**Who needs it**
- Small fabrication shops that weld frames and brackets in batches and can't find enough welders.
- They run the robot and pay for its repairs. They have a fitter on site, but no robot specialist.

**What it is**
- A floor-standing six-axis robot arm for MIG welding, complete with wire feeder, spool holder and torch. The controller, welding source and gas bottle stand apart.

**Targets**
- Reach 1600 mm from the waist axis to the wrist centre; payload 6 kg at the tool flange.
- Waist swing at least ±140°.
- At least 140°/s at waist, shoulder and elbow, and 250°/s at the wrist axes.
- Repeatability ±0.1 mm.
- At most 220 kg complete, lifted in one piece by a workshop crane.
- Base with its sockets within 600 × 450 mm of floor; mating plugs and cables not counted.

**What it must fit**
- Floor: four 16 mm anchors on a 310 mm square.
- Tool flange: ISO 9409-1-50-4-M6.
- Wire: 1.2 mm, on 15 kg spools to ISO 544 S300.
- 220 V drive supply; welding current 350 A at 60 % duty; gas at 4 bar.

**Conditions and upkeep**
- Two shifts among spatter, dust and splashes: IP65 for the arm. The feeder stays dry.
- If power fails, the arm stays up. After eight weeks off, it still knows its position.
- The torch cable is changed without opening the arm. Routine wear parts are changed on the spot with hand tools, without pulling wiring out of the arm.
- A 300 N tug on a floor cable does no damage to the base.

**Volume, cost and maker**
- 300 a year, at a middle price.
- The maker is a machine builder. It can't pay for steel dies for large pieces, and its deburring tumbler takes pieces up to 300 mm long.

---

**What full stretch costs**

The hardest pose is the arm stretched out level with 6 kg on the flange, so I start there. I put the shoulder axis 180 mm ahead of the waist axis, make the lower arm 680 mm, and set the wrist centre 725 mm ahead of the elbow and 160 mm above it. That gives 180 + 680 + √(725² + 160²) = 1602 mm. The links line up with the elbow at −78°, just inside its ±80°.

My mass estimates are 36 kg for the lower arm, 26 for the elbow with feeder, 8 for the forearm and 6 for wrist and torch. The shoulder then holds 9.81 × (36×0.34 + 26×0.70 + 8×1.21 + 6×1.57 + 6×1.56) = 578 N m. I choose a reducer rated at 600 N m, with peaks of 1500.

That thin margin settles where the wire goes. A full spool at the elbow would add 15 × 9.81 × 0.68 = 100 N m, so the spool stands on the turret. The feeder has to be near the torch, because from the floor it would push wire through metres of moving conduit. It sits above and behind the elbow axis, where its weight offsets the forearm's.

The elbow holds 9.81 × (26×0.02 + 8×0.53 + 6×0.89 + 6×0.88) = 151 N m of its 245. The bend axis holds 6 × 9.81 × 0.138 = 8 N m of payload and about 9 of wrist and torch, against 26. The roll axis sees the same 17 N m against 55. The twist axis, with 6 kg hung 128 mm off it, needs 7.5 of 11; bend and roll then hold up to 20. The waist lifts nothing: its 1225 N m peak turns about 80 kg m² at 15 rad/s².

**Gears and motors**

One arc-minute of play at the waist is 0.47 mm at the wrist. Ordinary planetary boxes have several, so waist, shoulder and elbow get cycloidal reducers, whose main bearings also carry the overhung links. The wrist gets strain-wave units, which are small and light.

At 121:1 the shoulder's 160°/s is 3230 rpm, from a 1.5 kW motor good for 3500. The same motor drives the waist at 115:1, for 163°/s. The elbow's 1 kW motor gives 185°/s. Motors of 400, 200 and 100 W turn roll, bend and twist at 330, 360 and 398°/s, all below 6000 rpm.

A waist motor on the axis would block the way for cables. I stand it 100 mm to the side, and a 22-tooth pinion drives a 78-tooth gear on a hollow reducer. The bend motor lies in the fork, 117 mm behind its axis, with a belt. Driving bend and twist by concentric shafts from the elbow would lighten the wrist, but it needs bevel gears that a fitter has to shim.

**Getting lines past six joints**

Seven leads rise through a 40 mm tube in the waist and fill 36 % of it. A free loop of about 1 m in the base takes up the twist. Four of them serve the waist and shoulder motors. The other three leave the turret in one sleeve, which runs up through the hollow lower arm; one earths the arm, and two go on into the elbow. Four thin leads go on through the hollow roll shaft, inside a tube that keeps them off its fast bore.

The torch cable could run inside the wrist too, which would suit tight fixtures. But it is 38 mm thick and the roll shaft's bore is 20, and every change would mean opening the arm. So it arches over the forearm on a rod. Welding lead, gas hose and feeder lead stay outside all the way, from an ear on the base's connector plate. The feeder stands on insulators, because its wire is live.

**Iron low, aluminium high**

Base, turret and lower arm are ductile iron; elbow housing and forearm are aluminium A356. In iron the forearm's tube would gain 2.5 kg and its fork about 3 more, some 65 N m at the shoulder, which the margin doesn't have. The lower arm keeps iron: at the same section, aluminium would flex 2.4 times as much.

The arm hangs on one side of its joints. A two-sided fork is stiffer, but needs a second bearing in line at each joint and gets in the way of the motors. Six M12 screws hold the arm at the shoulder. At 1500 N m each carries 1500 / (6 × 0.045) = 5.6 kN by friction, or 37 kN of clamp at 0.15. Class 8.8 gives only about 40, so they have to be class 10.9, which the parts list doesn't name yet.

At 300 a year sand castings suit all these links. Dies are ruled out, and weldments would need jigs and stress relief for every piece. The castings mostly get 1 to 2° of draft, and 2 to 4 mm of stock on milled faces. Turned and milled pieces fill the wrist.

The feeder case is laser-cut, folded steel. Its tray is in two halves, because a second tall wall would hit the press brake's ram. Roof and door are 2 mm thick so that they survive the tumbler. The feeder deck (373 mm), floor cover (364 mm) and connector plate (332 mm) are too long for it, and have their edges broken on the mill. In the elbow, the roll shaft's guard and the bridge that carries the guide tube's end are printed in nylon; the belt cover is small enough for a simple mould.

**Building and mending it**

The turret, with its reducer, goes onto the base and is bolted from below. Waist motor, shoulder drive and lower arm follow. Elbow and forearm are built aside. The harness is drawn in before the covers close, and feeder, spool and torch come last.

Both belts sit under outside covers. A flat plug above the roll pulley parts the wrist leads, so an endless belt passes over them. Gauge holes at each joint let a fitter reset an axis after a motor change. Two lithium cells, which aren't drawn, hold the encoder counts, each through a diode, so one can be changed at a time.

**Check against the brief**

- Reach: met, 1602 mm of 1600.
- Payload: to be tested. At full stretch the shoulder's rating has 4 % spare on estimated masses, before hoses and cables are counted. Their weight must be added; past 22 N m, the arm must get lighter or the reducer larger.
- Waist swing: met, ±165° against ±140°.
- Speed: met at waist and elbow, 163 and 185°/s against 140, and at the wrist, 330 or more against 250. The shoulder is to be tested: lifting at full stretch at 140°/s takes 578 × 2.44 = 1.4 kW before gear losses, so it leans on short overload, and the motor's heating has to be worked out.
- Repeatability: to be tested. The waist's spur gears have 0.24 mm of play, which is 0.24 / 78 / 32.54 × 1602 = 0.15 mm at the wrist. Points should be approached from one side.
- Mass: estimated at 180 to 193 kg; to be weighed. Three M12 eye threads are there to lift it with the arm folded back; the pose that brings its centre of mass between them has to be worked out.
- Floor: met, 519 × 391 mm of 600 × 450.
- Anchors, flange, spool, wire and 220 V: met, with four 18 mm holes on a 310 mm square, four M6 on a 50 mm circle, a 50 mm hub for a bore of at least 50.5, feed rolls grooved for 1.2 mm and 220 V motors.
- Welding: met by rating for lead and sockets. 350 × √0.6 = 271 A of heating current runs in 70 mm², good for about 355 A in free air, through 400 A sockets. The torch is rated 350 A; its duty at that current is to be confirmed. The gas parts have no pressure rating named yet, and must be ordered for 4 bar.
- IP65: to be tested. Several covers rely on liquid gasket.
- Power loss: every joint's motor has a brake. The shoulder's must hold 578 / 121 = 4.8 N m, to be tested. Two fresh cells of about 2.4 Ah at 1 mA last some 28 weeks: met when fresh. Nights off drain them too, so a change interval must be set that always leaves 8 × 168 h × 1 mA = 1.3 Ah.
- Torch cable and belts: met, the cable lying outside and the belts under outside covers. The encoder cells sit behind the connector plate; whether its leads have enough slack to draw it out is to be tested.
- Cable tug: met at the ear, 300 N × 46 mm / 500 mm³ = 28 MPa of S235's 235. The latches of the plugs are to be tested.
- Price: not costed; quotes for 300 a year are needed first.

I accept some weak spots. With the shoulder behind −60°, the elbow must stop at 72° to clear the spool. The spool holder stands on the waist hood, so it comes off with the hood. The forearm's screws face the wrist and need a ball-end key.

**A loop underfoot, a base overhead, an arm at speed**

Three more I don't accept, and the model that follows doesn't cure them yet. All three hold up its release.

- The welding lines need a loop on the floor, where feet find it. A knee-high rail must fence it off; its outline has to be worked out from the loop's sweep, and it takes some of the arm's room behind the base.
- The waist reducer is unbolted from below, with the robot off the floor. Hung by its turret it would drop the base on the fitter, so the base must first be bolted to a steel stand, whose footing has to be worked out against tipping.
- Shoulder and elbow stops are meant for teaching speed; after a faster hit their pins and buffers are renewed. At the waist, ½ × 80 × 2.84² = 323 J would land on one 25 mm peg. Peg, lug, pins, buffers and tracks must be sized to halt the loaded arm from full speed; each hub's track fills little more than half of its circle, so it can run on to take thicker buffers without loss of swing.

design.py (build123d, millimetres) builds the pieces and their assembly, and ends with product, the parts list, where each made piece names the folder of its shop programs. Its other words: bodies: what moves as one, the first standing still; joins: how the copies of a body hold; joints: a tree, each at 0 in the pose drawn; holds_by: the pair that keeps a setting, or hand, or load; couples: gears, screws, belts and cables; springs: their two ends; cables: drawn only; order: each copy with the way it comes from, and how far; show: about six seconds of the product at work; stands: false if it is held, hung or bolted down; mounted: what a wall, door or bench holds; in_place: wound, tied or threaded where it sits; yearly: how many are made in a year; spec: the ratings, loads, sizes and flows of such a product; drives: what moves each axis; tools: tool points with their payload; unit: two parts of one bought reducer or screw; tolerances: datums, sizes and fits that matter, by piece. Part 1 of 5:

FILE: design.py
"""Six-axis arc welding robot, 1600 mm reach, 6 kg payload, with wire feeder, spool holder and MIG torch."""
import math
from functools import cache

from build123d import *


# ---------------------------------------------------------------- axes
SHOULDER_X, SHOULDER_Z = 180, 440
ARM_LENGTH, ELBOW_RISE, FOREARM_LENGTH = 680, 160, 725
ELBOW_Z = SHOULDER_Z + ARM_LENGTH
ROLL_Z = ELBOW_Z + ELBOW_RISE
WRIST_X = SHOULDER_X + FOREARM_LENGTH
SHOULDER, ELBOW, WRIST = Pos(SHOULDER_X, 0, SHOULDER_Z), Pos(SHOULDER_X, 0, ELBOW_Z), Pos(WRIST_X, 0, ROLL_Z)

# ---------------------------------------------------------------- shop sizes
STOCK, DRAFT, LEAD_IN = 3, 1.5, 0.8  # machining stock and draft of castings; chamfer at each seat
SLIP, TIGHT, FLOAT = 0.04, 0.02, 0.5  # a pilot is this much under its seat; interference of a ring or dowel; end room of a support bearing
H7, REAM_STOCK, REAM_ROOM = 0.01, 0.2, 1.5  # a dowel's sliding hole is this much over; the drill before a reamer is so much smaller, and goes so much deeper
DIAMOND_HEAD, DIAMOND_LAND, DIAMOND_WAIST = 0.01, 0.25, 0.8  # a diamond pin's head is this much under its shank; width of its two lands and across its relief, by d
TRUE_POSITION = 0.02  # of the bend unit's pin hole to its seat; both are cut in one set-up
PITCH = {3: 0.5, 4: 0.7, 5: 0.8, 6: 1, 8: 1.25, 10: 1.5, 12: 1.75}
CLEAR = {3: 3.4, 4: 4.5, 5: 5.5, 6: 6.6, 8: 9, 10: 11, 12: 13.5}
HEAD = {3: 5.5, 4: 7, 5: 8.5, 6: 10, 8: 13, 10: 16, 12: 18, 16: 24}
KEY = {3: 2.5, 4: 3, 5: 4, 6: 5, 8: 6, 10: 8, 12: 10, 16: 14}
UP, DOWN, FRONT, BACK, FAR, NEAR = (0, 0, 1), (0, 0, -1), (1, 0, 0), (-1, 0, 0), (0, 1, 0), (0, -1, 0)
ON, UNDER = (Align.CENTER, Align.CENTER, Align.MIN), (Align.CENTER, Align.CENTER, Align.MAX)


# ---------------------------------------------------------------- places and features
def facing(point, normal):
    """A place whose z is the normal; its x is the piece's x, or y where the normal lies along x."""
    return Location(Plane(point, x_dir=FAR if abs(normal[0]) > 0.99 else FRONT, z_dir=normal))


def ring(place, circle, count, start=0):
    angles = [math.radians(start + 360 * k / count) for k in range(count)]
    return [place * Pos(circle / 2 * math.cos(a), circle / 2 * math.sin(a)) for a in angles]


def spots(place, points):
    return [place * Pos(*p) for p in points]


def corners(x, y):
    return [(x, y), (-x, y), (-x, -y), (x, -y)]


def radial(place, radius, angles):
    return [place * Rot(0, 0, a) * Pos(radius, 0, 0) * Rot(0, 90, 0) for a in angles]


def raised(places, height):
    return [p * Pos(0, 0, height) for p in places]


def turned(profile, rounds=()):
    """A solid of revolution about z from (radius, z) corners; rounds are (corner, radius)."""
    with BuildPart() as part:
        with BuildSketch(Plane.XZ) as section:
            with BuildLine():
                Polyline(*profile, close=True)
            make_face()
            for corner, radius in rounds:
                fillet(section.vertices().sort_by_distance(profile[corner])[0], radius)
        revolve(axis=Axis.Z)
    return part.part


def cut(places, tool):
    with Locations(*places):
        add(tool, mode=Mode.SUBTRACT)


def put(place, solid):
    with Locations(place):
        add(solid)


def drilled(places, d, depth):
    cut(places, turned([(0, 0), (d / 2, 0), (d / 2, -depth), (0, -depth)]))


def tapped(places, d, depth, above=0):
    """A blind thread with its tap drill three pitches deeper, and the drill's point."""
    core, floor = tap_drill(d) / 2, -depth - 3 * PITCH[d]
    cut(places, turned([(0, above), (d / 2, above), (d / 2, -depth), (core, -depth), (core, floor), (0, floor - core * math.tan(math.radians(20)))]))


def reamed_blind(places, d, depth):
    core, floor = round(d - REAM_STOCK, 1) / 2, -depth - REAM_ROOM
    cut(places, turned([(0, 0), (d / 2, 0), (d / 2, -depth), (core, -depth), (core, floor), (0, floor - core * math.tan(math.radians(20)))]))


def gauge_holes(places, d, depth):
    """Reamed, with the drill's point."""
    cut(places, turned([(0, 0), (d / 2, 0), (d / 2, -depth), (0, -depth - d / 2 * math.tan(math.radians(31)))]))


def tap_drill(d):
    return round(d - PITCH[d] + 0.001, 1)


def counterbored(places, d, sink, depth):
    r, head = CLEAR[d] / 2, HEAD[d] / 2 + 0.5
    cut(places, turned([(0, 0), (head, 0), (head, -sink), (r, -sink), (r, -depth), (0, -depth)]))


def seat(place, d, depth, lead=LEAD_IN):
    """A bored seat with its lead-in."""
    cut([place], turned([(0, 0), (d / 2 + lead, 0), (d / 2, -lead), (d / 2, -depth), (0, -depth)]))


def faced(place, size=600, height=12):
    """Takes off the casting's stock above a face."""
    with Locations(place):
        Cylinder(size / 2, height, align=ON, mode=Mode.SUBTRACT)


def outline(points, radius=0):
    """A sketch through corners (x, y) or (x, y, radius)."""
    with BuildSketch() as sketch:
        with BuildLine():
            Polyline(*[p[:2] for p in points], close=True)
        make_face()
        for p in points:
            if r := p[2] if len(p) > 2 else radius:
                fillet(sketch.vertices().sort_by_distance(p[:2])[0], r)
    face = sketch.sketch.face()
    return face if face.normal_at().Z > 0 else -face


def teardrop(radius, tip, length):
    """Two circles, length apart along y, and their tangents."""
    s = (radius - tip) / length
    c = math.sqrt(1 - s * s)
    with BuildSketch() as sketch:
        Circle(radius)
        with Locations((0, length)):
            Circle(tip)
        add(outline([(radius * c, radius * s), (tip * c, length + tip * s), (-tip * c, length + tip * s), (-radius * c, radius * s)]))
    return sketch.sketch


def both_ways(face, half, edge=0):
    """A side outline drawn out to y = -half and half, with draft from the middle plane and rounded side edges."""
    with BuildPart() as part:
        extrude(Plane.XZ * face, half, dir=NEAR, taper=DRAFT)
        if edge:
            fillet(part.faces().sort_by(Axis.Y)[0].edges(), edge)
        mirror(about=Plane.XZ)
    return part.part


# ---------------------------------------------------------------- base
FOOT, FOOT_R, FOOT_TOP, PAD, PAD_HIGH = 386, 30, 25, 76, 8
ANCHOR_PITCH, ANCHOR_D = 310, 18
DRUM_R, DRUM_TOP_R, DRUM_TOP, DRUM_IN = 180, 177, 184, 169
DECK_UNDER, DECK_TOP, DECK_BOSS, DECK_FACE, CARRIER_Z = 114, 128, 172, 136, 132  # deck for the waist reducer
DECK_SPOT, DECK_SPOT_Z = 142, DECK_UNDER + STOCK
BOX_X, BOX_STEP, BOX_HALF, BOX_NECK, BOX_TOP, BOX_WALL = -291, -212, 141, 110, 170, 8
HATCH_Z, HATCH, HATCH_FLANGE = 89, (232, 112), 14  # opening behind the connector plate
HATCH_FACE = facing((BOX_X, 0, HATCH_Z), BACK)
HATCH_HOLES = [(y, z) for y in (-126, -42, 42, 126) for z in (-66, 66)]
CARRIER_D, CARRIER_PCD, CARRIER_BOLTS = 150, 118, 9
TUBE_D, TUBE_BORE, TUBE_PCD, WAIST_BORE = 48, 40, 64, 66
STOP_R, STOP_LUG = 142, (54, 24, 182)  # the waist's overtravel stop, a lug in the drum that a buffered peg meets at 166 degrees: length, width, top
STOP_PEG, STOP_PEG_IN, STOP_BUFFER = (25, 70), 38, (45, 28)  # diameter and length
FLOOR_D, FLOOR_PCD, FLOOR_BOLTS = 364, 353, 8  # cover under the base
BASE_BELOW, CLIP_X, CLIP_BORE, CLIP_TAB = facing((0, 0, PAD_HIGH), DOWN), -135, 40, 32  # clip of the harness
EARTH_SPOT, SPOT_DEEP, EARTH_WASHER = 14, 1, (5.3, 10, 1)  # an earth screw has a bare spot face and a serrated washer
CLIP_SEAT, EARTH_SEAT = facing((CLIP_X, CLIP_TAB, DECK_UNDER), DOWN), facing((CLIP_X, -CLIP_TAB - 12, DECK_UNDER + SPOT_DEEP), DOWN)
BASE_MARK, TURRET_MARK = facing((0, -DRUM_R, 174), NEAR), radial(Pos(0, 0, 202), 185, [-84])[0]  # threads for the waist's mastering gauge
DECK_BELOW = facing((0, 0, DECK_SPOT_Z), DOWN)
CHANNEL_WIDE, CHANNEL_DEEP = 10, 3  # a channel under each reducer's carrier leads from its bore to a grease port
DRAIN_ANGLE, DRAIN_R = 140, 46  # the waist's old grease leaves below the reducer, by a hose to the connector plate
DRAIN_CHANNEL = [(Rot(0, 0, DRAIN_ANGLE) * Pos(r, 0)).position for r in (DRAIN_R, WAIST_BORE / 2 - 1)]
DRAIN = facing(DRAIN_CHANNEL[0] + Vector(0, 0, DECK_SPOT_Z), DOWN)
WEEP_HOLE, WEEP_D = facing((0, DRUM_R, DECK_TOP + 5), FAR), 8  # lets water out of the well round the reducer


def channel(floor, ends):
    """Between two points on a carrier's seat."""
    middle = (Vector(ends[0]) + Vector(ends[1])) / 2
    with BuildSketch(Plane(floor)) as slot:
        SlotCenterPoint(middle, Vector(ends[0]), CHANNEL_WIDE)
    extrude(slot.sketch, -CHANNEL_DEEP, mode=Mode.SUBTRACT)


def box_plan(inset=0, rear=BOX_X - 8):
    side = [(-100, BOX_NECK - inset, 0), (BOX_STEP + 12 - inset, BOX_NECK - inset, 10 + inset), (BOX_STEP - inset, BOX_HALF - inset, 22 - inset), (rear, BOX_HALF - inset, 0)]
    return outline(side + [(x, -y, r) for x, y, r in side[::-1]])


@cache
def base_outer():
    with BuildPart() as box:
        extrude(Pos(0, 0, PAD_HIGH) * box_plan(), BOX_TOP - PAD_HIGH, taper=DRAFT)
        fillet([e for e in box.faces().sort_by(Axis.Z)[-1].edges() if abs(e.center().Y) > 50], 6)
        faced(HATCH_FACE * Pos(0, 0, STOCK))
    with BuildPart() as part:
        with BuildSketch(Plane.XY.offset(PAD_HIGH)):
            RectangleRounded(FOOT, FOOT, FOOT_R)
        extrude(amount=FOOT_TOP - PAD_HIGH, taper=DRAFT)
        fillet(part.edges().group_by(Axis.Z)[-1], 3)
        with BuildSketch(Plane.XY.offset(PAD_HIGH)) as pads:
            with GridLocations(FOOT - PAD, FOOT - PAD, 2, 2):
                RectangleRounded(PAD, PAD, 6)
            RectangleRounded(FOOT, FOOT, FOOT_R, mode=Mode.INTERSECT)
            Circle(FLOOR_D / 2 + 3, mode=Mode.SUBTRACT)
        extrude(amount=-PAD_HIGH - STOCK, taper=DRAFT)
        top = DRUM_TOP + STOCK
        add(turned([(0, 20), (DRUM_R + 8, 20), (DRUM_R + 8, FOOT_TOP), (DRUM_R, FOOT_TOP), (DRUM_TOP_R, top), (DRUM_IN, top), (DRUM_IN - 2, DECK_TOP),
                    (DECK_BOSS / 2 + 2, DECK_TOP), (DECK_BOSS / 2, DECK_FACE + STOCK), (0, DECK_FACE + STOCK)], [(3, 7), (6, 5), (7, 4)]))
        with BuildSketch(Plane.XY.offset(DECK_TOP - 1)):
            with Locations((STOP_LUG[0] / 2 - DRUM_IN - 5, 0)):
                RectangleRounded(*STOP_LUG[:2], 4)
        extrude(amount=STOP_LUG[2] - DECK_TOP + 1, taper=DRAFT)
        add(box.part - Pos(0, 0, DECK_TOP - 5) * Cylinder(DRUM_IN + 4, 100, align=ON, mode=Mode.PRIVATE))
    return part.part


@cache
def base_room():
    with BuildPart() as part:
        extrude(Pos(0, 0, PAD_HIGH + BOX_WALL + 2) * box_plan(BOX_WALL, BOX_X + HATCH_FLANGE), BOX_TOP - PAD_HIGH - 2 * BOX_WALL - 2, taper=DRAFT)
        with Locations((0, 0, DECK_UNDER)):
            Cylinder(DRUM_TOP_R + 1, 100, align=ON, mode=Mode.SUBTRACT)
        add(turned([(0, -30), (DRUM_IN - 2, -30), (DRUM_IN + 1, PAD_HIGH), (DRUM_IN + 1, 30), (DRUM_IN, DECK_UNDER), (0, DECK_UNDER)]))
        with BuildSketch(Plane(HATCH_FACE).offset(20)):
            RectangleRounded(*HATCH, 12)
        extrude(amount=-20 - HATCH_FLANGE - 8)
    return part.part


@cache
def make_base():
    with BuildPart() as part:
        add(base_outer())
        add(base_room(), mode=Mode.SUBTRACT)
        faced(facing((0, 0, 0), DOWN))
        faced(Pos(0, 0, DRUM_TOP))
        faced(HATCH_FACE)
        faced(Pos(0, 0, DECK_FACE), DECK_BOSS + 4)
        faced(DECK_BELOW, DECK_SPOT)
        seat(Pos(0, 0, DECK_FACE), CARRIER_D, DECK_FACE - CARRIER_Z)
        seat(DECK_BELOW, TUBE_D, 20)
        drilled(ring(DECK_BELOW, CARRIER_PCD, CARRIER_BOLTS), CLEAR[10], 20)
        tapped(ring(DECK_BELOW, TUBE_PCD, 4, 45), 4, 8)
        tapped(ring(BASE_BELOW, FLOOR_PCD, FLOOR_BOLTS, 22.5), 4, 6)
        drilled(raised([EARTH_SEAT], SPOT_DEEP), EARTH_SPOT, SPOT_DEEP)
        tapped([CLIP_SEAT, EARTH_SEAT], 5, 8.5)
        channel(Pos(0, 0, CARRIER_Z), DRAIN_CHANNEL)
        drilled([DRAIN], 8, CARRIER_Z - DECK_SPOT_Z)
        drilled([WEEP_HOLE], WEEP_D, 20)
        drilled(spots(Pos(0, 0, FOOT_TOP), corners(ANCHOR_PITCH / 2, ANCHOR_PITCH / 2)), ANCHOR_D, FOOT_TOP)
        tapped(spots(HATCH_FACE, HATCH_HOLES), 5, 9)
        drilled([BASE_MARK], 6, 14)
    return part.part


# ---------------------------------------------------------------- turret
DISC_R, DISC_Z, DISC_TOP, DISC_SKIN = 184, 188, 240, 2
CASE_D, CASE_PILOT, CASE_PCD, CASE_BOLTS, CASE_DEEP = 222, 182, 206, 8, 12.5  # waist reducer's case
CASE_SEAT = CASE_PILOT + 0.1
GEAR_ROOM, GEAR_ROOM_TOP, PINION_ROOM, PINION_ROOM_Z = 168, 221, 56, 199
MODULE, PINION_TEETH, GEAR_TEETH = 2, 22, 78
WAIST_MOTOR_X = -MODULE * (PINION_TEETH + GEAR_TEETH) / 2
WAIST_MOTOR = facing((WAIST_MOTOR_X, 0, DISC_TOP), DOWN)
SEAL_D, SEAL_WIDE = 62, 8
HOOD_FRONT, HOOD_HALF, HOOD_R, HOOD_TOP, HOOD_WALL, HOOD_LUG = 44, 92, 176, 416, 5, 10
HOOD_HOLES = [(x, y * (HOOD_HALF + 11)) for x in (-110, 24) for y in (-1, 1)]
BARREL_R, BARREL_IN, BARREL_Y, BARREL_END, SPIGOT, SPIGOT_D = 96, 86, -78, 60, 14, 183
J2_PILOT, J2_FLOOR, J2_PCD, J2_BOLTS, J2_MOTOR_Y = 160, -41, 174, 12, -22
J2_FACE = facing((SHOULDER_X, BARREL_Y, SHOULDER_Z), NEAR)
J2_END = facing((SHOULDER_X, BARREL_END, SHOULDER_Z), FAR)
J2_MOTOR = facing((SHOULDER_X, J2_MOTOR_Y, SHOULDER_Z), NEAR)
COVER_SCREWS = (90, 210, 330)
PEDESTAL_WALL, SPIGOT_ROOM = 9, 18.5  # the wall steps inward round the cutter's room beside the cover's register
LEAD_HOLE, LEAD_Y, LEAD_Z, NOTCH_HIGH = 25, 30, 278, 52  # way of the shoulder motor's leads
WAIST_INLET, WAIST_INLET_LONG = facing((-DISC_R, 0, 226), BACK), 60  # the waist's grease goes in above the gears
J2_OUTLET, J2_OUTLET_LONG = facing((SHOULDER_X - BARREL_R, -34.5, SHOULDER_Z), BACK), 44  # the shoulder's grease leaves between reducer and motor
LIFT_R, LIFT_TURN, LIFT_RIB, LIFT_SPOT, LIFT_SINK = 145, -15, 28, 30, 1.5  # three threads for M12 eye bolts, which lift the robot with its arm folded back
LIFT_SEATS = [*ring(Pos(0, 0, DISC_TOP - LIFT_SINK), 2 * LIFT_R, 2, 90 + LIFT_TURN), Pos(SHOULDER_X, (J2_FLOOR + J2_MOTOR_Y) / 2, SHOULDER_Z + BARREL_R - LIFT_SINK)]
# Each axis but the waist is mastered by a gauge whose pins enter a reamed hole on either side of the joint, in the pose drawn.
MARK, SMALL_MARK = (6, 8), (4, 6)  # diameter and depth
J2_TURRET_MARK = facing((SHOULDER_X + BARREL_R + 3, BARREL_Y + 12, SHOULDER_Z), FRONT)
PEDESTAL = [(238, 52, 156, -102, 110, 38), (262, 56, 150, -90, 102, 34), (300, 60, 156, -79, 90, 30), (350, 70, 198, -73, 57, 24), (420, 90, 236, -71, 53, 22)]  # z, x from, x to, y from, y to, corner
DISC_BELOW = facing((0, 0, DISC_Z), DOWN)


def pedestal(wall):
    with BuildPart() as part:
        for z, x0, x1, y0, y1, corner in PEDESTAL:
            with BuildSketch(Plane.XY.offset(z + (6 if wall and z < DISC_TOP else 0))):
                with Locations(((x0 + x1) / 2, (y0 + y1) / 2)):
                    RectangleRounded(x1 - x0 - 2 * wall, y1 - y0 - 2 * wall, corner - wall)
        loft()
    return part.part


@cache
def turret_outer():
    low = DISC_Z - STOCK
    with BuildPart() as pockets:  # the disc is cored out from below, between ribs
        with BuildSketch(Plane.XY.offset(low)) as plan:
            Circle(DISC_R - 12)
            Circle(CASE_D / 2 + 6, mode=Mode.SUBTRACT)
            with Locations((-STOP_R, 0)):
                Rectangle(100, 128, mode=Mode.SUBTRACT)
            with Locations((STOP_R, 0)):
                Rectangle(100, 46, mode=Mode.SUBTRACT)
            Rectangle(LIFT_RIB, 2 * DISC_R, rotation=LIFT_TURN, mode=Mode.SUBTRACT)
            fillet(plan.vertices(), 9)
        extrude(amount=DISC_TOP - low - 12, taper=2)
    with BuildPart() as part:
        add(turned([(0, low), (DISC_R, low), (DISC_R - 1.5, DISC_TOP), (0, DISC_TOP)], [(2, 5)]))
        with BuildSketch(Plane.XY.offset(DISC_TOP)):  # stock under the hood
            Circle(DISC_R - 7)
            with Locations((HOOD_FRONT + 1, 0)):
                Rectangle(300, 2 * HOOD_HALF + 48, align=(Align.MAX, Align.CENTER), mode=Mode.INTERSECT)
        extrude(amount=DISC_SKIN)
        add(pockets.part, mode=Mode.SUBTRACT)
        cut([Pos(0, 0, low)], Cone(GEAR_ROOM / 2 - STOCK, GEAR_ROOM / 2 - STOCK - 2, GEAR_ROOM_TOP - STOCK - low, align=ON, mode=Mode.PRIVATE))
        add(pedestal(0))
        with Locations(J2_FACE * Pos(0, 0, STOCK)):
            Cylinder(BARREL_R, BARREL_END + SPIGOT - BARREL_Y + 2 * STOCK, align=UNDER)
        with BuildSketch(Plane(J2_FACE).offset(-4)):  # the pad of the shoulder's zero mark
            with Locations((BARREL_R - 3, 0)):
                RectangleRounded(12, 26, 2)
        extrude(amount=-16)
    return part.part


@cache
def turret_room():
    motor, floor = BARREL_Y - J2_MOTOR_Y - STOCK, BARREL_Y - J2_FLOOR + STOCK
    with BuildPart() as part:
        add(pedestal(PEDESTAL_WALL))
        cut([J2_END * Pos(0, 0, -PEDESTAL_WALL)], Cylinder(SPIGOT_D / 2 + SPIGOT_ROOM + PEDESTAL_WALL, 80, align=ON, mode=Mode.PRIVATE))
        cut([J2_FACE * Pos(0, 0, motor)], Cylinder(BARREL_R + 1, 80, align=ON, mode=Mode.PRIVATE))
        put(J2_FACE, turned([(0, 30), (J2_PILOT / 2 - STOCK, 30), (J2_PILOT / 2 - STOCK, floor), (52, floor), (52, motor), (BARREL_IN, motor), (BARREL_IN, -190), (0, -190)]))
    return part.part


def grease_port(place, long):
    drilled([place], 8, 14)
    drilled([place], tap_drill(8), long)


def spigot(end, d):
    """Turns the barrel's end down for its cover."""
    cut([end], turned([(d / 2 - SLIP, 0), (d / 2 + SPIGOT_ROOM, 0), (d / 2 + SPIGOT_ROOM, 30), (0, 30), (0, SPIGOT), (d / 2 - SLIP - LEAD_IN, SPIGOT), (d / 2 - SLIP, SPIGOT - LEAD_IN)]))
    drilled(radial(end * Pos(0, 0, SPIGOT / 2), d / 2, COVER_SCREWS), 4, 9)


@cache
def make_turret():
    motor_top = WAIST_MOTOR * Rot(180, 0, 0)
    with BuildPart() as part:
        add(turret_outer())
        add(turret_room(), mode=Mode.SUBTRACT)
        faced(DISC_BELOW)
        with Locations((HOOD_FRONT + 3, 0, DISC_TOP)):
            Box(300, 400, 10, align=(Align.MAX, Align.CENTER, Align.MIN), mode=Mode.SUBTRACT)
        seat(DISC_BELOW, CASE_SEAT, CASE_DEEP)
        drilled([DISC_BELOW], GEAR_ROOM, GEAR_ROOM_TOP - DISC_Z)
        tapped(ring(DISC_BELOW, CASE_PCD, CASE_BOLTS, 22.5), 8, 16)
        seat(DISC_BELOW * Pos(STOP_R, 0), STOP_PEG[0] - 2 * TIGHT, STOP_PEG_IN)
        seat(Pos(0, 0, DISC_TOP), SEAL_D, SEAL_WIDE)
        drilled([Pos(0, 0, DISC_TOP)], TUBE_D + 4, 25)
        seat(motor_top, MAIN.pilot, MAIN.pilot_high + 1)
        drilled([motor_top], PINION_ROOM, DISC_TOP - PINION_ROOM_Z)
        tapped(ring(motor_top, MAIN.pcd, 4, 45), 8, 16)
        tapped(spots(Pos(0, 0, DISC_TOP), HOOD_HOLES), 6, 15)
        faced(J2_FACE, 2 * BARREL_R + 2)
        seat(J2_FACE, J2_PILOT, J2_FLOOR - BARREL_Y)
        tapped(ring(J2_FACE, J2_PCD, J2_BOLTS, 15), 8, 18)
        faced(J2_MOTOR * Rot(180, 0, 0), 2 * BARREL_IN - 3, 5)
        seat(J2_MOTOR * Rot(180, 0, 0), MAIN.pilot, 25)
        drilled(ring(J2_MOTOR * Rot(180, 0, 0), MAIN.pcd, 4, 45), 8, J2_MOTOR_Y - J2_FLOOR)
        spigot(J2_END, SPIGOT_D)
        drilled([TURRET_MARK], 6, 16)
        gauge_holes([J2_TURRET_MARK], *MARK)
        grease_port(WAIST_INLET, WAIST_INLET_LONG)
        grease_port(J2_OUTLET, J2_OUTLET_LONG)
        drilled(raised(LIFT_SEATS, LIFT_SINK + 1), LIFT_SPOT, LIFT_SINK + 1)
        tapped(LIFT_SEATS, 12, 23)
        drilled([facing((HOOD_FRONT, LEAD_Y, LEAD_Z), BACK)], LEAD_HOLE, 32)
    return part.part


# ---------------------------------------------------------------- lower arm, about the shoulder axis
ARM_LOW_R, ARM_TOP_R, ARM_WAIST, ARM_WALL, ARM_EDGE = 100, 83, 57, 7, 8
ARM_FLANK = [(71, 140), (ARM_WAIST, 400), (59, 520)]  # half width, height
ARM_BOW = [(-104, -166), (330, -244), (768, -152)]  # outer face: height, y
ARM_BELLY = [(35, -107), (360, -167), (635, -86)]  # inner face: height, y
HUB_LOW_Y, HUB_TOP_Y, J2_OUT_Y, J3_OUT_Y = -102, -81, -112, -124
LOW_POCKET, LOW_FLOOR, TOP_POCKET, TOP_FLOOR = (87, 22, 124), -140, (69, 24, 104), -165  # radius, tip radius, length
J2_OUT_D, J3_OUT_D, J2_BODY_D, J3_BODY_D = 140, 104, 156, 124
J2_ROWS = [(x * (36 if z else 44), z) for x in (-1, 1) for z in (-28, 0, 28)]
J3_ROWS = [(x * 29, z) for x in (-1, 1) for z in (-22, 0, 22)]
J3_SLOT, J3_SLOT_Y, TOP_SLOPE = 21, -149, 16
GREASE_AT = [(-26, -55), (0, -44)]  # inlets of shoulder and elbow, from their axes
GREASE_PLUGS = [facing((x, y, z + up), NEAR) for (x, z), y, up in zip(GREASE_AT, (LOW_FLOOR, -176), (0, ARM_LENGTH))]
TIE_MOUNTS = [(x, z) for z in (178, 512) for x in (-27, 27)]
SPARE_HOLES = [(x, z) for z in (152, 550) for x in (-31, 31)]
LOW_HUB, TOP_HUB = facing((0, HUB_LOW_Y, 0), FAR), facing((0, HUB_TOP_Y, ARM_LENGTH), FAR)
LOW_WELL, TOP_WELL = facing((0, LOW_FLOOR, 0), NEAR), facing((0, J3_SLOT_Y, ARM_LENGTH), NEAR)
CARRIER_SEATS = [facing((0, J2_OUT_Y, 0), FAR), facing((0, J3_OUT_Y, ARM_LENGTH), FAR)]  # their y runs down
HUB_DOWEL, HUB_DOWEL_R, DOWEL_SLOT = (10, 20), 40, 2  # each carrier's pilot centres the arm, and a dowel in a radial slot of this travel clocks it
ARM_EARTH = LOW_WELL * Pos(-25, 62, -SPOT_DEEP)
ARM_MARKS = [facing((ARM_LOW_R, -118, 0), FRONT), facing((-ARM_TOP_R, -94, ARM_LENGTH), BACK)]
# Overtravel stops: a pin in each reducer's flange runs in a track in the arm's hub, and meets a pad 2 degrees beyond the range
J2_RANGE, J3_RANGE, J2_PIN_R, J3_PIN_R = (-70, 100), (-80, 80), 86, 70
STOP_PIN, STOP_PAD, TRACK_DEEP = (12, 35), (14, 12), 14
TRACKS = [(LOW_HUB, J2_PIN_R, 180 - J2_RANGE[1] - 11, 180 - J2_RANGE[0] + 11), (TOP_HUB, J3_PIN_R, J3_RANGE[0] - 13, J3_RANGE[1] + 13)]  # hub, radius, from and to degrees


def arm_side(inset):
    """The arm seen along its axes: two hubs and hollow flanks."""
    low, top, a, b = ARM_LOW_R - inset, ARM_TOP_R - inset, math.radians(17), math.radians(-17)
    start, end = (low * math.cos(a), low * math.sin(a)), (top * math.cos(b), ARM_LENGTH + top * math.sin(b))
    with BuildSketch() as sketch:
        with BuildLine():
            flank = Spline(start, *[(x - inset, z) for x, z in ARM_FLANK], end, tangents=[(-math.sin(a), math.cos(a)), (-math.sin(b), math.cos(b))])
            mirror(flank, Plane.YZ)
            ThreePointArc((-start[0], start[1]), (0, -low), start)
            ThreePointArc(end, (0, ARM_LENGTH + top), (-end[0], end[1]))
        make_face()
    return sketch.sketch


def bowed(points, grow, way):
    """A wide cone about the centre of an arc through (height, y) points: the arc with draft to both sides of the parting."""
    arc = Edge.make_three_point_arc(*[(y, z) for z, y in points])
    radius, reach = arc.radius + grow, ARM_LOW_R + 10
    side = radius + way * reach * math.tan(math.radians(DRAFT))
    return facing((0, arc.arc_center.X, arc.arc_center.Y), FRONT) * turned([(0, -reach), (side, -reach), (radius, 0), (side, reach), (0, reach)])


def arm_body(inset, edge):
    with BuildPart() as part:
        extrude(Plane.XZ.offset(-ARM_BELLY[2][1] + inset) * arm_side(inset), 200, dir=NEAR)
        add(bowed(ARM_BOW, -inset, -1), mode=Mode.INTERSECT)
        if edge:
            fillet([e for f in part.faces().filter_by(GeomType.CONE) for e in f.edges() if abs(e.center().X) > 1], edge)
        add(bowed(ARM_BELLY, inset, 1), mode=Mode.SUBTRACT)
        with Locations((0, ARM_BELLY[0][1] - inset, 0)):
            Box(300, 100, 300, align=(Align.CENTER, Align.MIN, Align.CENTER), mode=Mode.SUBTRACT)
    return part.part


@cache
def arm_outer():
    with BuildPart() as part:
        add(arm_body(0, ARM_EDGE))
        for hub, radius, depth in ((LOW_HUB, ARM_LOW_R - 2, 45), (TOP_HUB, ARM_TOP_R - 1.5, 52)):
            with Locations(hub * Pos(0, 0, STOCK)):
                Cylinder(radius, depth, align=UNDER)
    return part.part


@cache
def arm_room():
    with BuildPart() as part:
        add(arm_body(ARM_WALL, 0))
        with Locations((0, -200, 100)):
            Box(300, 300, ARM_LENGTH - 100 - 60, align=ON, mode=Mode.INTERSECT)
        cut([TOP_HUB * Pos(0, 0, STOCK)], Cylinder(ARM_TOP_R - 10, 56, align=UNDER, mode=Mode.PRIVATE))
        for well, pocket, turn in ((LOW_WELL, LOW_POCKET, 0), (facing((0, TOP_FLOOR, ARM_LENGTH), NEAR) * Rot(-TOP_SLOPE, 0, 0), TOP_POCKET, 180)):
            with BuildPart(mode=Mode.PRIVATE) as scoop:
                extrude(Rot(0, 0, turn) * teardrop(*pocket), 130)
                fillet(scoop.edges().group_by(Axis.Z)[0], 12 if turn == 0 else 5)
            put(well, scoop.part)
        add(bowed(ARM_BELLY, ARM_WALL, 1), mode=Mode.SUBTRACT)
    return part.part


def arm_face(x, z):
    """The y of the arm's bowed outer face."""
    bow = Edge.make_three_point_arc(*[(y, h) for h, y in ARM_BOW])
    radius = bow.radius - abs(x) * math.tan(math.radians(DRAFT))
    return bow.arc_center.X - math.sqrt(radius**2 - (z - bow.arc_center.Y) ** 2)


TIE_SEATS = [facing((x, round(arm_face(x, z) + 2.5, 1), z), NEAR) for x, z in TIE_MOUNTS]
SPARE_SEATS = [facing((x, round(arm_face(x, z) - 2, 1), z), NEAR) for x, z in SPARE_HOLES]


def dowel_slot():
    with BuildSketch(mode=Mode.PRIVATE) as sketch:
        with Locations((0, -HUB_DOWEL_R)):
            SlotCenterToCenter(DOWEL_SLOT, HUB_DOWEL[0] + H7, rotation=90)
    return sketch.sketch


@cache
def make_lower_arm():
    with BuildPart() as part:
        add(arm_outer())
        add(arm_room(), mode=Mode.SUBTRACT)
        for hub, body, out, y, face in ((LOW_HUB, J2_BODY_D, J2_OUT_D, J2_OUT_Y, HUB_LOW_Y), (TOP_HUB, J3_BODY_D, J3_OUT_D, J3_OUT_Y, HUB_TOP_Y)):
            faced(hub, 210)
            drilled([hub], body + 4, face - y - 4)
            seat(hub * Pos(0, 0, y - face + 4), out, 4)
        counterbored(spots(LOW_WELL, J2_ROWS), 12, 12, J2_OUT_Y - LOW_FLOOR)
        with BuildSketch(Plane(TOP_WELL)):
            with Locations(*[(x, 0) for x, z in J3_ROWS if z == 0]):
                SlotCenterToCenter(2 * J3_ROWS[-1][1], J3_SLOT, rotation=90)
        extrude(amount=35, mode=Mode.SUBTRACT)
        drilled(spots(TOP_WELL, J3_ROWS), CLEAR[10], J3_OUT_Y - J3_SLOT_Y)
        drilled(raised(GREASE_PLUGS, 5), 8, 60)
        for floor, (x, z) in zip(CARRIER_SEATS, GREASE_AT):
            channel(floor, [(x, -z), (0, 0)])
            extrude(floor * dowel_slot(), -HUB_DOWEL[1] / 2 - 1, mode=Mode.SUBTRACT)
        for hub, radius, start, end in TRACKS:
            with BuildSketch(Plane(hub)):
                with BuildLine(mode=Mode.PRIVATE):
                    arc = CenterArc((0, 0), radius, start, end - start)
                SlotArc(arc, STOP_PAD[0])
            extrude(amount=-TRACK_DEEP, mode=Mode.SUBTRACT)
        drilled(raised([ARM_EARTH], SPOT_DEEP), EARTH_SPOT, SPOT_DEEP)
        tapped([ARM_EARTH], 5, 8.5)
        gauge_holes(ARM_MARKS, *MARK)
        for place in TIE_SEATS:
            faced(place, 22)
        drilled(TIE_SEATS, 4, 12)
        drilled(SPARE_SEATS, 6, 16)
    return part.part


# ---------------------------------------------------------------- elbow housing, about the elbow axis
ELBOW_R, ELBOW_IN, ELBOW_Y, ELBOW_END, ELBOW_SPIGOT_D = 83, 70, -59, 56, 153
J3_PILOT, J3_FLOOR, J3_PCD, J3_BOLTS, J3_MOTOR_Y = 124, -44, 146, 12, -24
HEAD_REAR, HEAD_FRONT, HEAD_HALF, HEAD_HIGH, HEAD_WALL, HEAD_EDGE, NECK_HALF, NECK_FRONT = -44, 153, 62, 67, 7, 13, 50, 124
REAR_LOW, REAR_OPENING = 72, (68, 77, 212)  # width, from z, to z
ROLL_PILOT, ROLL_PCD, ROLL_BOLTS, ROLL_WALL = 90, 101, 8, 16
BOSS_X, BOSS_Y, BOSS_D, BOSS_BORE, GLAND_PCD = 26, -90, 92, 58, 76
PAD_X, PAD_Y, PAD_TOP = (-18, 100), 30, ELBOW_RISE + 81
J3_FACE, J3_END, J3_MOTOR = facing((0, ELBOW_Y, 0), NEAR), facing((0, ELBOW_END, 0), FAR), facing((0, J3_MOTOR_Y, 0), NEAR)
ROLL_FACE, REAR_FACE = facing((HEAD_FRONT, 0, ELBOW_RISE), FRONT), facing((HEAD_REAR, 0, ELBOW_RISE), BACK)
BOSS_FACE = facing((BOSS_X, BOSS_Y, ELBOW_RISE), NEAR)
PLATE_HOLES = [(y, z) for y in (-41, 41) for z in (-42, 62)]  # across and down from the roll axis
FEEDER_HOLES = [(x, y) for x in PAD_X for y in (-PAD_Y, PAD_Y)]
SMALL_DOWEL, PLATE_DOWELS = (5, 12), [(-41, 10), (41, 10)]  # they keep the roll shaft's rear bearing on the axis
J3_OUTLET, J3_OUTLET_LONG = facing((0, -35, -ELBOW_R), DOWN), 51  # the elbow's grease leaves between reducer and motor
J3_HOUSING_MARK, J4_HOUSING_MARK = facing((-ELBOW_R, ELBOW_Y + 9, 0), BACK), facing((HEAD_FRONT - 8, HEAD_HALF, ELBOW_RISE), FAR)


def neck_side(inset, rear):
    return outline([(rear, 0), (ELBOW_R - 6 - inset, -26), (NECK_FRONT - inset, ELBOW_RISE - HEAD_HIGH + 4), (NECK_FRONT - inset, ELBOW_RISE), (rear, ELBOW_RISE)])


@cache
def elbow_outer():
    rear, front, lean = HEAD_REAR - STOCK - 1, HEAD_FRONT + STOCK + 1, math.tan(math.radians(DRAFT))
    with BuildPart() as head:
        add(both_ways(outline([(rear - 20, ELBOW_RISE - HEAD_HIGH), (front + 20, ELBOW_RISE - HEAD_HIGH), (front + 20, ELBOW_RISE + HEAD_HIGH), (rear - 20, ELBOW_RISE + HEAD_HIGH)]), HEAD_HALF, HEAD_EDGE))
        with Locations(ROLL_FACE):
            add(turned([(0, -260), (100, -260), (100, -52), (HEAD_HALF - 1, 0), (HEAD_HALF - 3, 12), (0, 12)]), mode=Mode.INTERSECT)
        add(both_ways(outline([(rear, -100), (front, -100), (front, 300), (rear, 300)]), 70), mode=Mode.INTERSECT)
    with BuildPart() as part:
        add(head.part)
        add(both_ways(neck_side(0, rear), NECK_HALF, 5))
        near, far = -ELBOW_Y + STOCK, ELBOW_END + SPIGOT + STOCK
        put(facing((0, 0, 0), NEAR), turned([(0, near), (ELBOW_R - near * lean, near), (ELBOW_R, 0), (ELBOW_R - far * lean, -far), (0, -far)]))
        put(BOSS_FACE, turned([(0, STOCK), (BOSS_D / 2, STOCK), (BOSS_D / 2 + 1, -28), (BOSS_D / 2 + 5, -28), (BOSS_D / 2 + 5, -31), (0, -31)], [(2, 3.5)]))
        for x in PAD_X:
            add(both_ways(outline([(x - 15, PAD_TOP - 26), (x + 15, PAD_TOP - 26), (x + 14, PAD_TOP + STOCK + 1), (x - 14, PAD_TOP + STOCK + 1)]), PAD_Y + 14, 3))
    return part.part


@cache
def elbow_room():
    wide, low, high = REAR_OPENING
    motor, floor = ELBOW_Y - J3_MOTOR_Y - STOCK, ELBOW_Y - J3_FLOOR + STOCK
    with BuildPart() as part:
        with BuildSketch(Plane(ROLL_FACE).offset(-ROLL_WALL)):
            RectangleRounded(2 * (HEAD_HALF - HEAD_WALL), 2 * (HEAD_HIGH - HEAD_WALL - 1), 14)
        extrude(amount=HEAD_REAR + 14 - HEAD_FRONT + ROLL_WALL)
        with Locations(ROLL_FACE):
            add(turned([(0, -260), (92, -260), (92, -56), (HEAD_HALF - 8, -6), (0, -6)]), mode=Mode.INTERSECT)
        with BuildPart(mode=Mode.PRIVATE) as neck:
            extrude(Plane.XZ * neck_side(HEAD_WALL + 1, HEAD_REAR + 14), NECK_HALF - HEAD_WALL, both=True)
            with Locations((0, J3_MOTOR_Y + STOCK, low)):
                Box(300, 60, 200, align=(Align.CENTER, Align.MAX, Align.MAX), mode=Mode.SUBTRACT)
        add(neck.part)
        put(J3_FACE, turned([(0, 30), (J3_PILOT / 2 - STOCK, 30), (J3_PILOT / 2 - STOCK, floor), (32, floor), (32, motor), (ELBOW_IN, motor), (ELBOW_IN, -150), (ELBOW_IN - 2, -165), (0, -165)]))
        put(ROLL_FACE, turned([(0, 36), (ROLL_PILOT / 2 - STOCK, 34), (ROLL_PILOT / 2 - STOCK, -30), (0, -30)]))
        put(BOSS_FACE, turned([(0, 28), (BOSS_BORE / 2 - 1, 28), (BOSS_BORE / 2, STOCK), (BOSS_BORE / 2, -45), (0, -45)]))
        add(both_ways(outline([(HEAD_REAR - 30, low), (HEAD_REAR + 20, low), (HEAD_REAR + 20, high), (HEAD_REAR - 30, high)]), wide / 2, 4))
    return part.part


@cache
def make_elbow_housing():
    motor_seat = J3_MOTOR * Rot(180, 0, 0)
    with BuildPart() as part:
        add(elbow_outer())
        add(elbow_room(), mode=Mode.SUBTRACT)
        faced(J3_FACE, 2 * ELBOW_R + 2)
        seat(J3_FACE, J3_PILOT, J3_FLOOR - ELBOW_Y)
        tapped(ring(J3_FACE, J3_PCD, J3_BOLTS, 15), 6, 14)
        faced(motor_seat, 116, 5)
        seat(motor_seat, MIDDLE.pilot, 25)
        drilled(ring(motor_seat, MIDDLE.pcd, 4, 45), 6, J3_MOTOR_Y - J3_FLOOR)
        spigot(J3_END, ELBOW_SPIGOT_D)
        faced(ROLL_FACE, 140)
        seat(ROLL_FACE, ROLL_PILOT, ROLL_WALL)
        tapped(ring(ROLL_FACE, ROLL_PCD, ROLL_BOLTS, 22.5), 4, 10)
        with Locations((HEAD_REAR, 0, REAR_LOW)):
            Box(10, 200, 200, align=(Align.MAX, Align.CENTER, Align.MIN), mode=Mode.SUBTRACT)
        drilled(spots(REAR_FACE, PLATE_HOLES), 5, 14)
        reamed_blind(spots(REAR_FACE, PLATE_DOWELS), SMALL_DOWEL[0] - TIGHT, SMALL_DOWEL[1] / 2)
        grease_port(J3_OUTLET, J3_OUTLET_LONG)
        gauge_holes([J3_HOUSING_MARK], *MARK)
        gauge_holes([J4_HOUSING_MARK], *SMALL_MARK)
        faced(BOSS_FACE, BOSS_D + 4)
        tapped(ring(BOSS_FACE, GLAND_PCD, 4), 4, 10)
        faced(Pos(0, 0, PAD_TOP))
        tapped(spots(Pos(0, 0, PAD_TOP), FEEDER_HOLES), 6, 13)
    return part.part


# ---------------------------------------------------------------- forearm, about the wrist centre
HUB_D, HUB_LONG, FLANGE_THICK, FOREARM_PCD, FOREARM_BOLTS, FOREARM_PILOT = 133, 33, 12, 119, 12, 88
FLANGE_X = HEAD_FRONT + HUB_LONG - FOREARM_LENGTH
TUBE_REAR_R, TUBE_FRONT_R, TUBE_END, TUBE_WALL, TUBE_MOUTH_R = 53, 49.5, -215, 6, 38
OVAL_R, OVAL_LONG, FORK_HALF, OVAL_IN, TINE_IN, TINE_OUT, THROAT = 54, 117, 72, 44, 41, 48, -69
BEND_WINDOW = (66, 62)  # the bend motor passes the near wall
LEAD_WAY_HIGH = 64  # over this height the tube's hollow runs on into the fork, so that the wrist's leads pass blunt edges only
BEND_PILOT, BEND_PCD, TRUNNION_PILOT, TRUNNION_PCD, TRUNNION_D = 62, 71, 48, 58, 68  # both seats are bored in line, and the far one passes the wrist bearing
BEND_PLATE_HOLES = [(x - OVAL_LONG, z) for x in (-4, 30) for z in (-37, 37)]
OVAL_HOLES = [(OVAL_R - 5.5, 0), (-OVAL_LONG - OVAL_R + 5.5, 0), *[(x, z * (OVAL_R - 5.5)) for x in (-29, 29 - OVAL_LONG) for z in (-1, 1)]]
FOREARM_FACE = facing((FLANGE_X, 0, 0), BACK)
NEAR_RIM, FAR_RIM = facing((0, -FORK_HALF, 0), NEAR), facing((0, FORK_HALF, 0), FAR)
NEAR_WALL, FAR_WALL = facing((0, -TINE_OUT, 0), NEAR), facing((0, TINE_OUT, 0), FAR)
FORK_MARK = facing((OVAL_R, TINE_OUT, 0), FRONT)
FORK_TIE = facing((-55, TINE_OUT, -31), FAR)  # a cable tie holds the leads here, between the roll's twist and the bend's coil
FORK_THREADS = radial(facing((-OVAL_LONG, -30, 0), NEAR), OVAL_R, (93, 119))  # for a user's cable clip; screws blank them


def oval(radius):
    with BuildSketch() as sketch:
        with Locations((-OVAL_LONG / 2, 0)):
            SlotCenterToCenter(OVAL_LONG, 2 * radius)
    return sketch.sketch


def blend(wall):
    """The tube widens into the fork."""
    with BuildPart() as part:
        for x, wide, high in ((TUBE_END, TUBE_FRONT_R, TUBE_FRONT_R), (TUBE_END + 30, 51.5, 50), (TUBE_END + 62, 58, 51.5), (-OVAL_LONG, 68, OVAL_R - 0.5)):
            with BuildSketch(Plane.YZ.offset(x)):
                Ellipse(wide - wall, high - wall)
        loft()
    return part.part


@cache
def forearm_outer():
    with BuildPart() as slot:
        extrude(outline([(THROAT, -TINE_IN, 8), (90, -TINE_IN, 0), (90, TINE_IN, 0), (THROAT, TINE_IN, 8)]), OVAL_R + 2, taper=-DRAFT)
        mirror(about=Plane.XY)
    with BuildPart() as part:
        extrude(Plane.XZ * oval(OVAL_R), FORK_HALF + STOCK, both=True)
        add(slot.part, mode=Mode.SUBTRACT)
        add(blend(0))
        put(FOREARM_FACE, turned([(0, STOCK), (HUB_D / 2, STOCK), (HUB_D / 2, -FLANGE_THICK - 1.5), (TUBE_REAR_R, -FLANGE_THICK - 2.5), (TUBE_FRONT_R, FLANGE_X - TUBE_END), (0, FLANGE_X - TUBE_END)]))
    return part.part


@cache
def forearm_room():
    inner = FOREARM_PILOT / 2 - STOCK
    with BuildPart() as part:
        extrude(Plane.XZ * oval(OVAL_IN + 2), TINE_IN - 1, both=True)
        with Locations((THROAT - 7, 0, 0)):
            Box(200, 200, 200, align=(Align.MIN, Align.CENTER, Align.CENTER), mode=Mode.SUBTRACT)
        with BuildPart(mode=Mode.PRIVATE) as mouth:
            add(blend(TUBE_WALL))
            Box(600, 2 * TINE_IN + 8, 200, mode=Mode.INTERSECT)
            with BuildSketch(Plane.YZ.offset(-OVAL_LONG - 38)):
                Rectangle(200, 200)
                with Locations((1 - TINE_IN, 0)):
                    Rectangle(100, LEAD_WAY_HIGH, align=(Align.MIN, Align.CENTER), mode=Mode.SUBTRACT)
            extrude(amount=200, mode=Mode.SUBTRACT)
        add(mouth.part)
        put(facing((-OVAL_LONG - 40, 0, 0), FRONT), Cylinder(TUBE_MOUTH_R, 30, align=ON, mode=Mode.PRIVATE))
        put(FOREARM_FACE, turned([(0, 42), (inner, 40), (inner, -FLANGE_THICK), (TUBE_REAR_R - TUBE_WALL, -FLANGE_THICK - 20), (TUBE_FRONT_R - TUBE_WALL, FLANGE_X - TUBE_END), (0, FLANGE_X - TUBE_END)]))
        for wall in (NEAR_WALL, FAR_WALL):
            extrude(wall * Pos(0, 0, 2) * oval(OVAL_IN), FORK_HALF - TINE_OUT + 4)
        with BuildSketch(Plane.XZ):
            with Locations((-OVAL_LONG, 0)):
                RectangleRounded(*BEND_WINDOW, 6)
        extrude(amount=TINE_OUT + 3)
        with BuildSketch(Plane.XZ):
            with Locations((-OVAL_LONG - 1, 0)):
                Circle(OVAL_IN - 2)
        extrude(amount=-TINE_OUT - 3)
    return part.part


@cache
def make_forearm():
    with BuildPart() as part:
        add(forearm_outer())
        add(forearm_room(), mode=Mode.SUBTRACT)
        faced(FOREARM_FACE)
        seat(FOREARM_FACE, FOREARM_PILOT, 6)
        cut([FOREARM_FACE * Pos(0, 0, -FLANGE_THICK)], turned([(TUBE_REAR_R + 1, 0), (80, 0), (80, -6), (TUBE_REAR_R + 1, -6)]))
        drilled(ring(FOREARM_FACE, FOREARM_PCD, FOREARM_BOLTS, 15), CLEAR[5], FLANGE_THICK)
        drilled(ring(FOREARM_FACE, FOREARM_PCD, 1), SMALL_DOWEL[0] + H7, FLANGE_THICK)
        for rim in (NEAR_RIM, FAR_RIM):
            faced(rim)
            tapped(spots(rim, OVAL_HOLES), 4, 10)
        extrude(NEAR_WALL * oval(OVAL_IN - 1), 5, mode=Mode.SUBTRACT)
        seat(NEAR_WALL, BEND_PILOT, 9)
        drilled(ring(NEAR_WALL, BEND_PCD, 8, 22.5), 3, 9)
        drilled(spots(NEAR_WALL, BEND_PLATE_HOLES), 4, 9)
        faced(FAR_WALL, TRUNNION_D + 2, 5)
        seat(FAR_WALL, TRUNNION_PILOT, 9)
        drilled(ring(FAR_WALL, TRUNNION_PCD, 4, 45), 4, 9)
        faced(FORK_TIE, 22, 5)
        drilled([FORK_TIE], 4, 9)
        drilled(FORK_THREADS, 4, 10)
        gauge_holes([FORK_MARK], *SMALL_MARK)
    return part.part


# ---------------------------------------------------------------- hood and motor covers
SHOULDER_COVER = (BARREL_R, SPIGOT_D, 118, 14)  # radius, mouth, length, edge radius
ELBOW_COVER = (81.5, ELBOW_SPIGOT_D, 116, 14)
GLAND_RISE, GLAND_WALL, GLAND_D, GLAND_BORE, GLAND_HIGH = 62, 8, 40, 33, 18
HOOD_GLAND = facing((-30, HOOD_HALF + 3, DISC_TOP + GLAND_RISE), FAR)  # the sleeve's way out of the hood; y runs down
GLAND_PLATE_WIDE, GLAND_PLATE_UP, GLAND_PLATE_THICK, GLAND_PLATE_HOLES = 76, 38, 6, [(x, y) for x in (-31, 31) for y in (-28, 48)]
GLAND_NOTCH = (48, 110, 10, 28)  # width, length, corner, top above the gland; it is open below, so that the hood lifts off the harness
TRUNKS = [(7, 0, 16), (-8.5, -4, 10), (-5, 9, 4)]  # power, signal and earth in a gland: x, y, diameter
SPOOL_HOLES = [(x, y) for x in (-125, -35) for y in (18, 52)]


@cache
def cover_blank(radius, mouth, length, edge):
    lean, inner = length * math.tan(math.radians(1.2)), mouth / 2 - 1.5
    return turned([(inner, -2), (radius, -2), (radius - lean, length), (0, length), (0, length - 4.5), (radius - lean - 4.5, length - 4.5), (inner - 0.3, SPIGOT + 4)], [(2, edge), (5, edge - 4.5)])


def countersunk(places, depth):
    cut([p * Rot(0, 0, 45) for p in places], turned([(0, 2), (6.5, 2), (CLEAR[4] / 2, -2.25), (CLEAR[4] / 2, -depth), (0, -depth)]))


def motor_cover(radius, mouth, length, edge):
    rim = facing((0, 0, 0), DOWN)
    with BuildPart() as part:
        add(cover_blank(radius, mouth, length, edge))
        faced(rim)
        seat(rim, mouth, SPIGOT + 1)
        countersunk(radial(Pos(0, 0, SPIGOT / 2), radius - 0.2, COVER_SCREWS), 8)
    return part.part

def make_shoulder_cover():
    return motor_cover(*SHOULDER_COVER)


def make_elbow_cover():
    return motor_cover(*ELBOW_COVER)


def hood_shape(inset, top, edge):
    with BuildPart() as part:
        with BuildSketch(Plane.XY.offset(DISC_TOP - STOCK)) as plan:
            with Locations((HOOD_FRONT - inset, 0)):
                Rectangle(300, 2 * (HOOD_HALF - inset), align=(Align.MAX, Align.CENTER))
            Circle(HOOD_R + 4 - inset, mode=Mode.INTERSECT)
            fillet(plan.vertices(), 30 - inset)
        extrude(amount=top - DISC_TOP + STOCK, taper=1.2)
        fillet(part.edges().group_by(Axis.Z)[-1], edge)
    return part.part


@cache
def hood_outer():
    low, gland = DISC_TOP - STOCK, HOOD_GLAND.position
    with BuildPart() as pad:
        with BuildSketch(Plane.XY.offset(low)):
            with Locations((gland.X, gland.Y - 7)):
                RectangleRounded(GLAND_PLATE_WIDE + 6, 22, 4)
        extrude(amount=gland.Z + GLAND_PLATE_UP + 4 - low, taper=1.2)
        fillet(pad.edges().group_by(Axis.Z)[-1], 1)
    with BuildPart() as part:
        add(hood_shape(0, HOOD_TOP + 2, 22))
        with BuildSketch(Plane.XY.offset(low)):
            with Locations(*[(x, y - math.copysign(7, y)) for x, y in HOOD_HOLES]):
                SlotCenterToCenter(14, 20, rotation=90)
        extrude(amount=HOOD_LUG + STOCK, taper=DRAFT)
        add(pad.part)
    return part.part


@cache
def hood_room():
    return hood_shape(HOOD_WALL, HOOD_TOP - 8, 14)


def gland_notch():
    wide, long, corner, top = GLAND_NOTCH
    with BuildSketch() as sketch:
        with Locations((0, long / 2 - top)):
            RectangleRounded(wide, long, corner)
    return sketch.sketch


@cache
def make_waist_hood():
    with BuildPart() as part:
        add(hood_outer())
        add(hood_room(), mode=Mode.SUBTRACT)
        faced(facing((0, 0, DISC_TOP), DOWN))
        faced(Pos(0, 0, HOOD_TOP))
        drilled(spots(Pos(0, 0, HOOD_TOP), SPOOL_HOLES), 6, 9)
        drilled(spots(Pos(0, 0, DISC_TOP + HOOD_LUG), HOOD_HOLES), CLEAR[6], HOOD_LUG)
        with Locations(HOOD_GLAND):
            Box(GLAND_PLATE_WIDE + 8, 2 * GLAND_RISE + 10, 5, align=ON, mode=Mode.SUBTRACT)
        extrude(HOOD_GLAND * gland_notch(), -12, mode=Mode.SUBTRACT)
        drilled(spots(HOOD_GLAND, GLAND_PLATE_HOLES), 4, 12)
        with Locations((HOOD_FRONT, LEAD_Y, DISC_TOP)):  # open below, so that the hood lifts off the leads
            Box(20, LEAD_HOLE, NOTCH_HIGH, align=ON, mode=Mode.SUBTRACT)
    return part.part


def make_gland_plate():
    """It stays on the harness when the hood comes off."""
    top, half = Pos(0, 0, GLAND_PLATE_THICK), GLAND_PLATE_WIDE / 2
    with BuildPart() as part:
        extrude(outline([(-half, -GLAND_PLATE_UP, 6), (half, -GLAND_PLATE_UP, 6), (half, GLAND_RISE - 0.3, 2), (-half, GLAND_RISE - 0.3, 2)]), GLAND_PLATE_THICK)
        drilled([top], GLAND_D + 0.5, GLAND_PLATE_THICK)
        drilled(spots(top, GLAND_PLATE_HOLES), CLEAR[4], GLAND_PLATE_THICK)
    return part.part


def make_gland_seal(leads):
    """The gland squeezes it onto each lead."""
    with BuildPart() as part:
        Cylinder(GLAND_BORE / 2, GLAND_HIGH, align=ON)
        for x, y, d in leads:
            drilled([Pos(x, y, GLAND_HIGH)], d, GLAND_HIGH)
    return part.part


# ---------------------------------------------------------------- servo motors: face at z = 0, shaft along +z
class Servo:
    def __init__(self, name, side, pilot, pilot_high, pcd, bolt, flange, shaft, shaft_long, lengths, cap, grams, tapped_face=False):
        self.name, self.side, self.pilot, self.pilot_high, self.pcd, self.bolt, self.flange = name, side, pilot, pilot_high, pcd, bolt, flange
        self.shaft, self.shaft_long, self.cap, self.grams, self.tapped_face = shaft, shaft_long, cap, grams, tapped_face
        self.stator, self.brake, self.encoder = lengths
        self.length, self.key = sum(lengths), {22: 6, 19: 6, 14: 5, 11: 4}.get(shaft, 0)  # keys to DIN 6885; the smallest shaft has a flat
        self.key_r, self.key_long, self.small = (shaft + self.key - 1) / 2, min(24, shaft_long - 6), side < 80
        self.socket_d, self.socket_out = 8 if self.small else 14, cap / 2 + cap / 10


MAIN = Servo("AC servo motor 130 frame 220 V 1.5 kW 7.2 N m, to 3500 rpm, 24 V brake, absolute encoder", 130, 110, 6, 145, 8, 12, 22, 38, (100, 37, 28), 76, 7400)
MIDDLE = Servo("AC servo motor 80 frame 220 V 1 kW 3.2 N m, to 5000 rpm, 24 V brake, absolute encoder", 80, 70, 3, 90, 6, 8, 19, 35, (90, 35, 25), 56, 3500)
ROLL = Servo("AC servo motor 60 frame 220 V 400 W 1.27 N m, to 6000 rpm, 24 V brake, absolute encoder", 60, 50, 3, 70, 5, 9, 14, 30, (72, 31, 22), 48, 1600, True)
BEND = Servo("AC servo motor 60 frame 220 V 200 W 0.64 N m, to 6000 rpm, 24 V brake, absolute encoder", 60, 50, 3, 70, 5, 9, 11, 22, (52, 28, 20), 48, 1200, True)
TWIST = Servo("AC servo motor 40 frame 220 V 100 W 0.32 N m, to 6000 rpm, 24 V brake, absolute encoder", 40, 30, 2.5, 46, 4, 5, 8, 20, (48, 24, 20), 34, 600)
FLAT, KEY_ROOM, SOCKET_HIGH, MOTOR_PLUG = 0.7, 0.3, 5, (20, 12, 11)  # the angled plug of a small motor: length, width, height


def motor_section(motor):
    with BuildSketch() as sketch:
        Rectangle(0.97 * motor.side, 0.97 * motor.side)
        Circle(motor.pcd / 2 + motor.bolt, mode=Mode.INTERSECT)
        with PolarLocations(motor.pcd / 2 + 5, 4, 45):
            SlotCenterToCenter(10, HEAD[motor.bolt] + 1.5, mode=Mode.SUBTRACT)
    return sketch.sketch


@cache
def make_motor_stator(motor):
    with BuildPart() as part:
        extrude(motor_section(motor), motor.stator, dir=DOWN)
        with BuildSketch():
            Rectangle(motor.side, motor.side)
            Circle(motor.pcd / 2 + motor.bolt + 0.5, mode=Mode.INTERSECT)
        extrude(amount=-motor.flange)
        r = motor.pilot / 2 - SLIP / 2
        add(turned([(0, 0), (r, 0), (r, motor.pilot_high - 0.5), (r - 0.5, motor.pilot_high), (0, motor.pilot_high)]))
        drilled([Pos(0, 0, motor.pilot_high)], motor.shaft + 0.1, motor.stator + motor.pilot_high)
        drilled([Pos(0, 0, -motor.flange)], motor.side / 2 + 1, motor.stator - motor.flange - 4)
        drilled(ring(Pos(), motor.pcd, 4, 45), motor.bolt if motor.tapped_face else CLEAR[motor.bolt], motor.flange)
    return part.part


@cache
def make_motor_rotor(motor):
    r, pack, front, rear, tip = motor.shaft / 2, motor.side / 4, -motor.flange - 0.1, 4.1 - motor.stator, motor.shaft_long
    with BuildPart() as part:
        add(turned([(0, tip), (r - 0.5, tip), (r, tip - 0.5), (r, front), (pack, front), (pack, rear), (r, rear), (r, 8 - motor.length), (0, 8 - motor.length)]))
        if motor.key:
            with BuildSketch(Plane.YZ.offset(r - 2)):
                with Locations((0, tip - 2 - motor.key_long / 2)):
                    SlotOverall(motor.key_long, motor.key, rotation=90)
            extrude(amount=motor.key_r - r + 2)
        else:
            with Locations((r - FLAT, 0, tip)):
                Box(2, motor.shaft, 14, align=(Align.MIN, Align.CENTER, Align.MAX), mode=Mode.SUBTRACT)
        if not motor.tapped_face:
            drilled([Pos(0, 0, tip)], *end_thread(motor))
    return part.part


def end_thread(motor):
    return (6, 16) if motor.key else (3, 9)


@cache
def make_motor_brake(motor):
    with BuildPart() as part:
        extrude(Pos(0, 0, -motor.stator) * motor_section(motor), motor.brake, dir=DOWN)
        drilled([Pos(0, 0, -motor.stator)], motor.shaft + 1, motor.brake)
    return part.part


def motor_sockets(motor):
    """The keyed sockets for power with brake, and for the encoder; a small motor has them on its end, where a finger reaches them."""
    if motor.small:
        return [facing((-6, side * 7, -motor.length - SOCKET_HIGH), DOWN) for side in (1, -1)]
    return [facing((motor.socket_out, side * motor.socket_d * 0.6, motor.encoder / 2 - motor.length), FRONT) for side in (1, -1)]


@cache
def make_motor_encoder(motor):
    front = motor.encoder - motor.length
    with BuildPart() as part:
        add(turned([(0, -motor.length), (motor.cap / 2, -motor.length), (motor.cap / 2, front), (0, front)], [(1, 3)]))
        with Locations(*motor_sockets(motor)):
            Cylinder(motor.socket_d / 2, SOCKET_HIGH if motor.small else motor.cap / 4, align=UNDER)
        drilled([Pos(0, 0, front)], motor.shaft + 1, motor.encoder - 7)
    return part.part


def make_motor_plug():
    """About the end of its socket; the lead leaves along +x."""
    long, wide, high = MOTOR_PLUG
    with BuildPart() as part:
        with BuildSketch(Plane.XY.offset(-SOCKET_HIGH)):
            with Locations(((long - wide) / 2, 0)):
                RectangleRounded(long, wide, 3)
        extrude(amount=high)
        fillet(part.edges().group_by(Axis.Z)[-1], 1.5)
        drilled([Pos()], TWIST.socket_d, SOCKET_HIGH)
    return part.part


def shaft_bore(place, motor, depth):
    """The bore for a motor's shaft, with its keyway or flat."""
    with BuildSketch(Plane(place)) as bore:
        Circle(motor.shaft / 2 + 0.01)
        if motor.key:
            Rectangle(motor.key_r + KEY_ROOM, motor.key, align=(Align.MIN, Align.CENTER))
        else:
            with Locations((motor.shaft / 2 - FLAT + 0.02, 0)):
                Rectangle(2, motor.shaft, align=(Align.MIN, Align.CENTER), mode=Mode.SUBTRACT)
    extrude(bore.sketch, -depth, mode=Mode.SUBTRACT)


# ---------------------------------------------------------------- cycloidal reducers; their discs, pins and cranks stay undrawn
CORD, GROOVE_DEEP, GROOVE_WIDE, GROOVE_Z = 2, 1.6, 2.7, 6
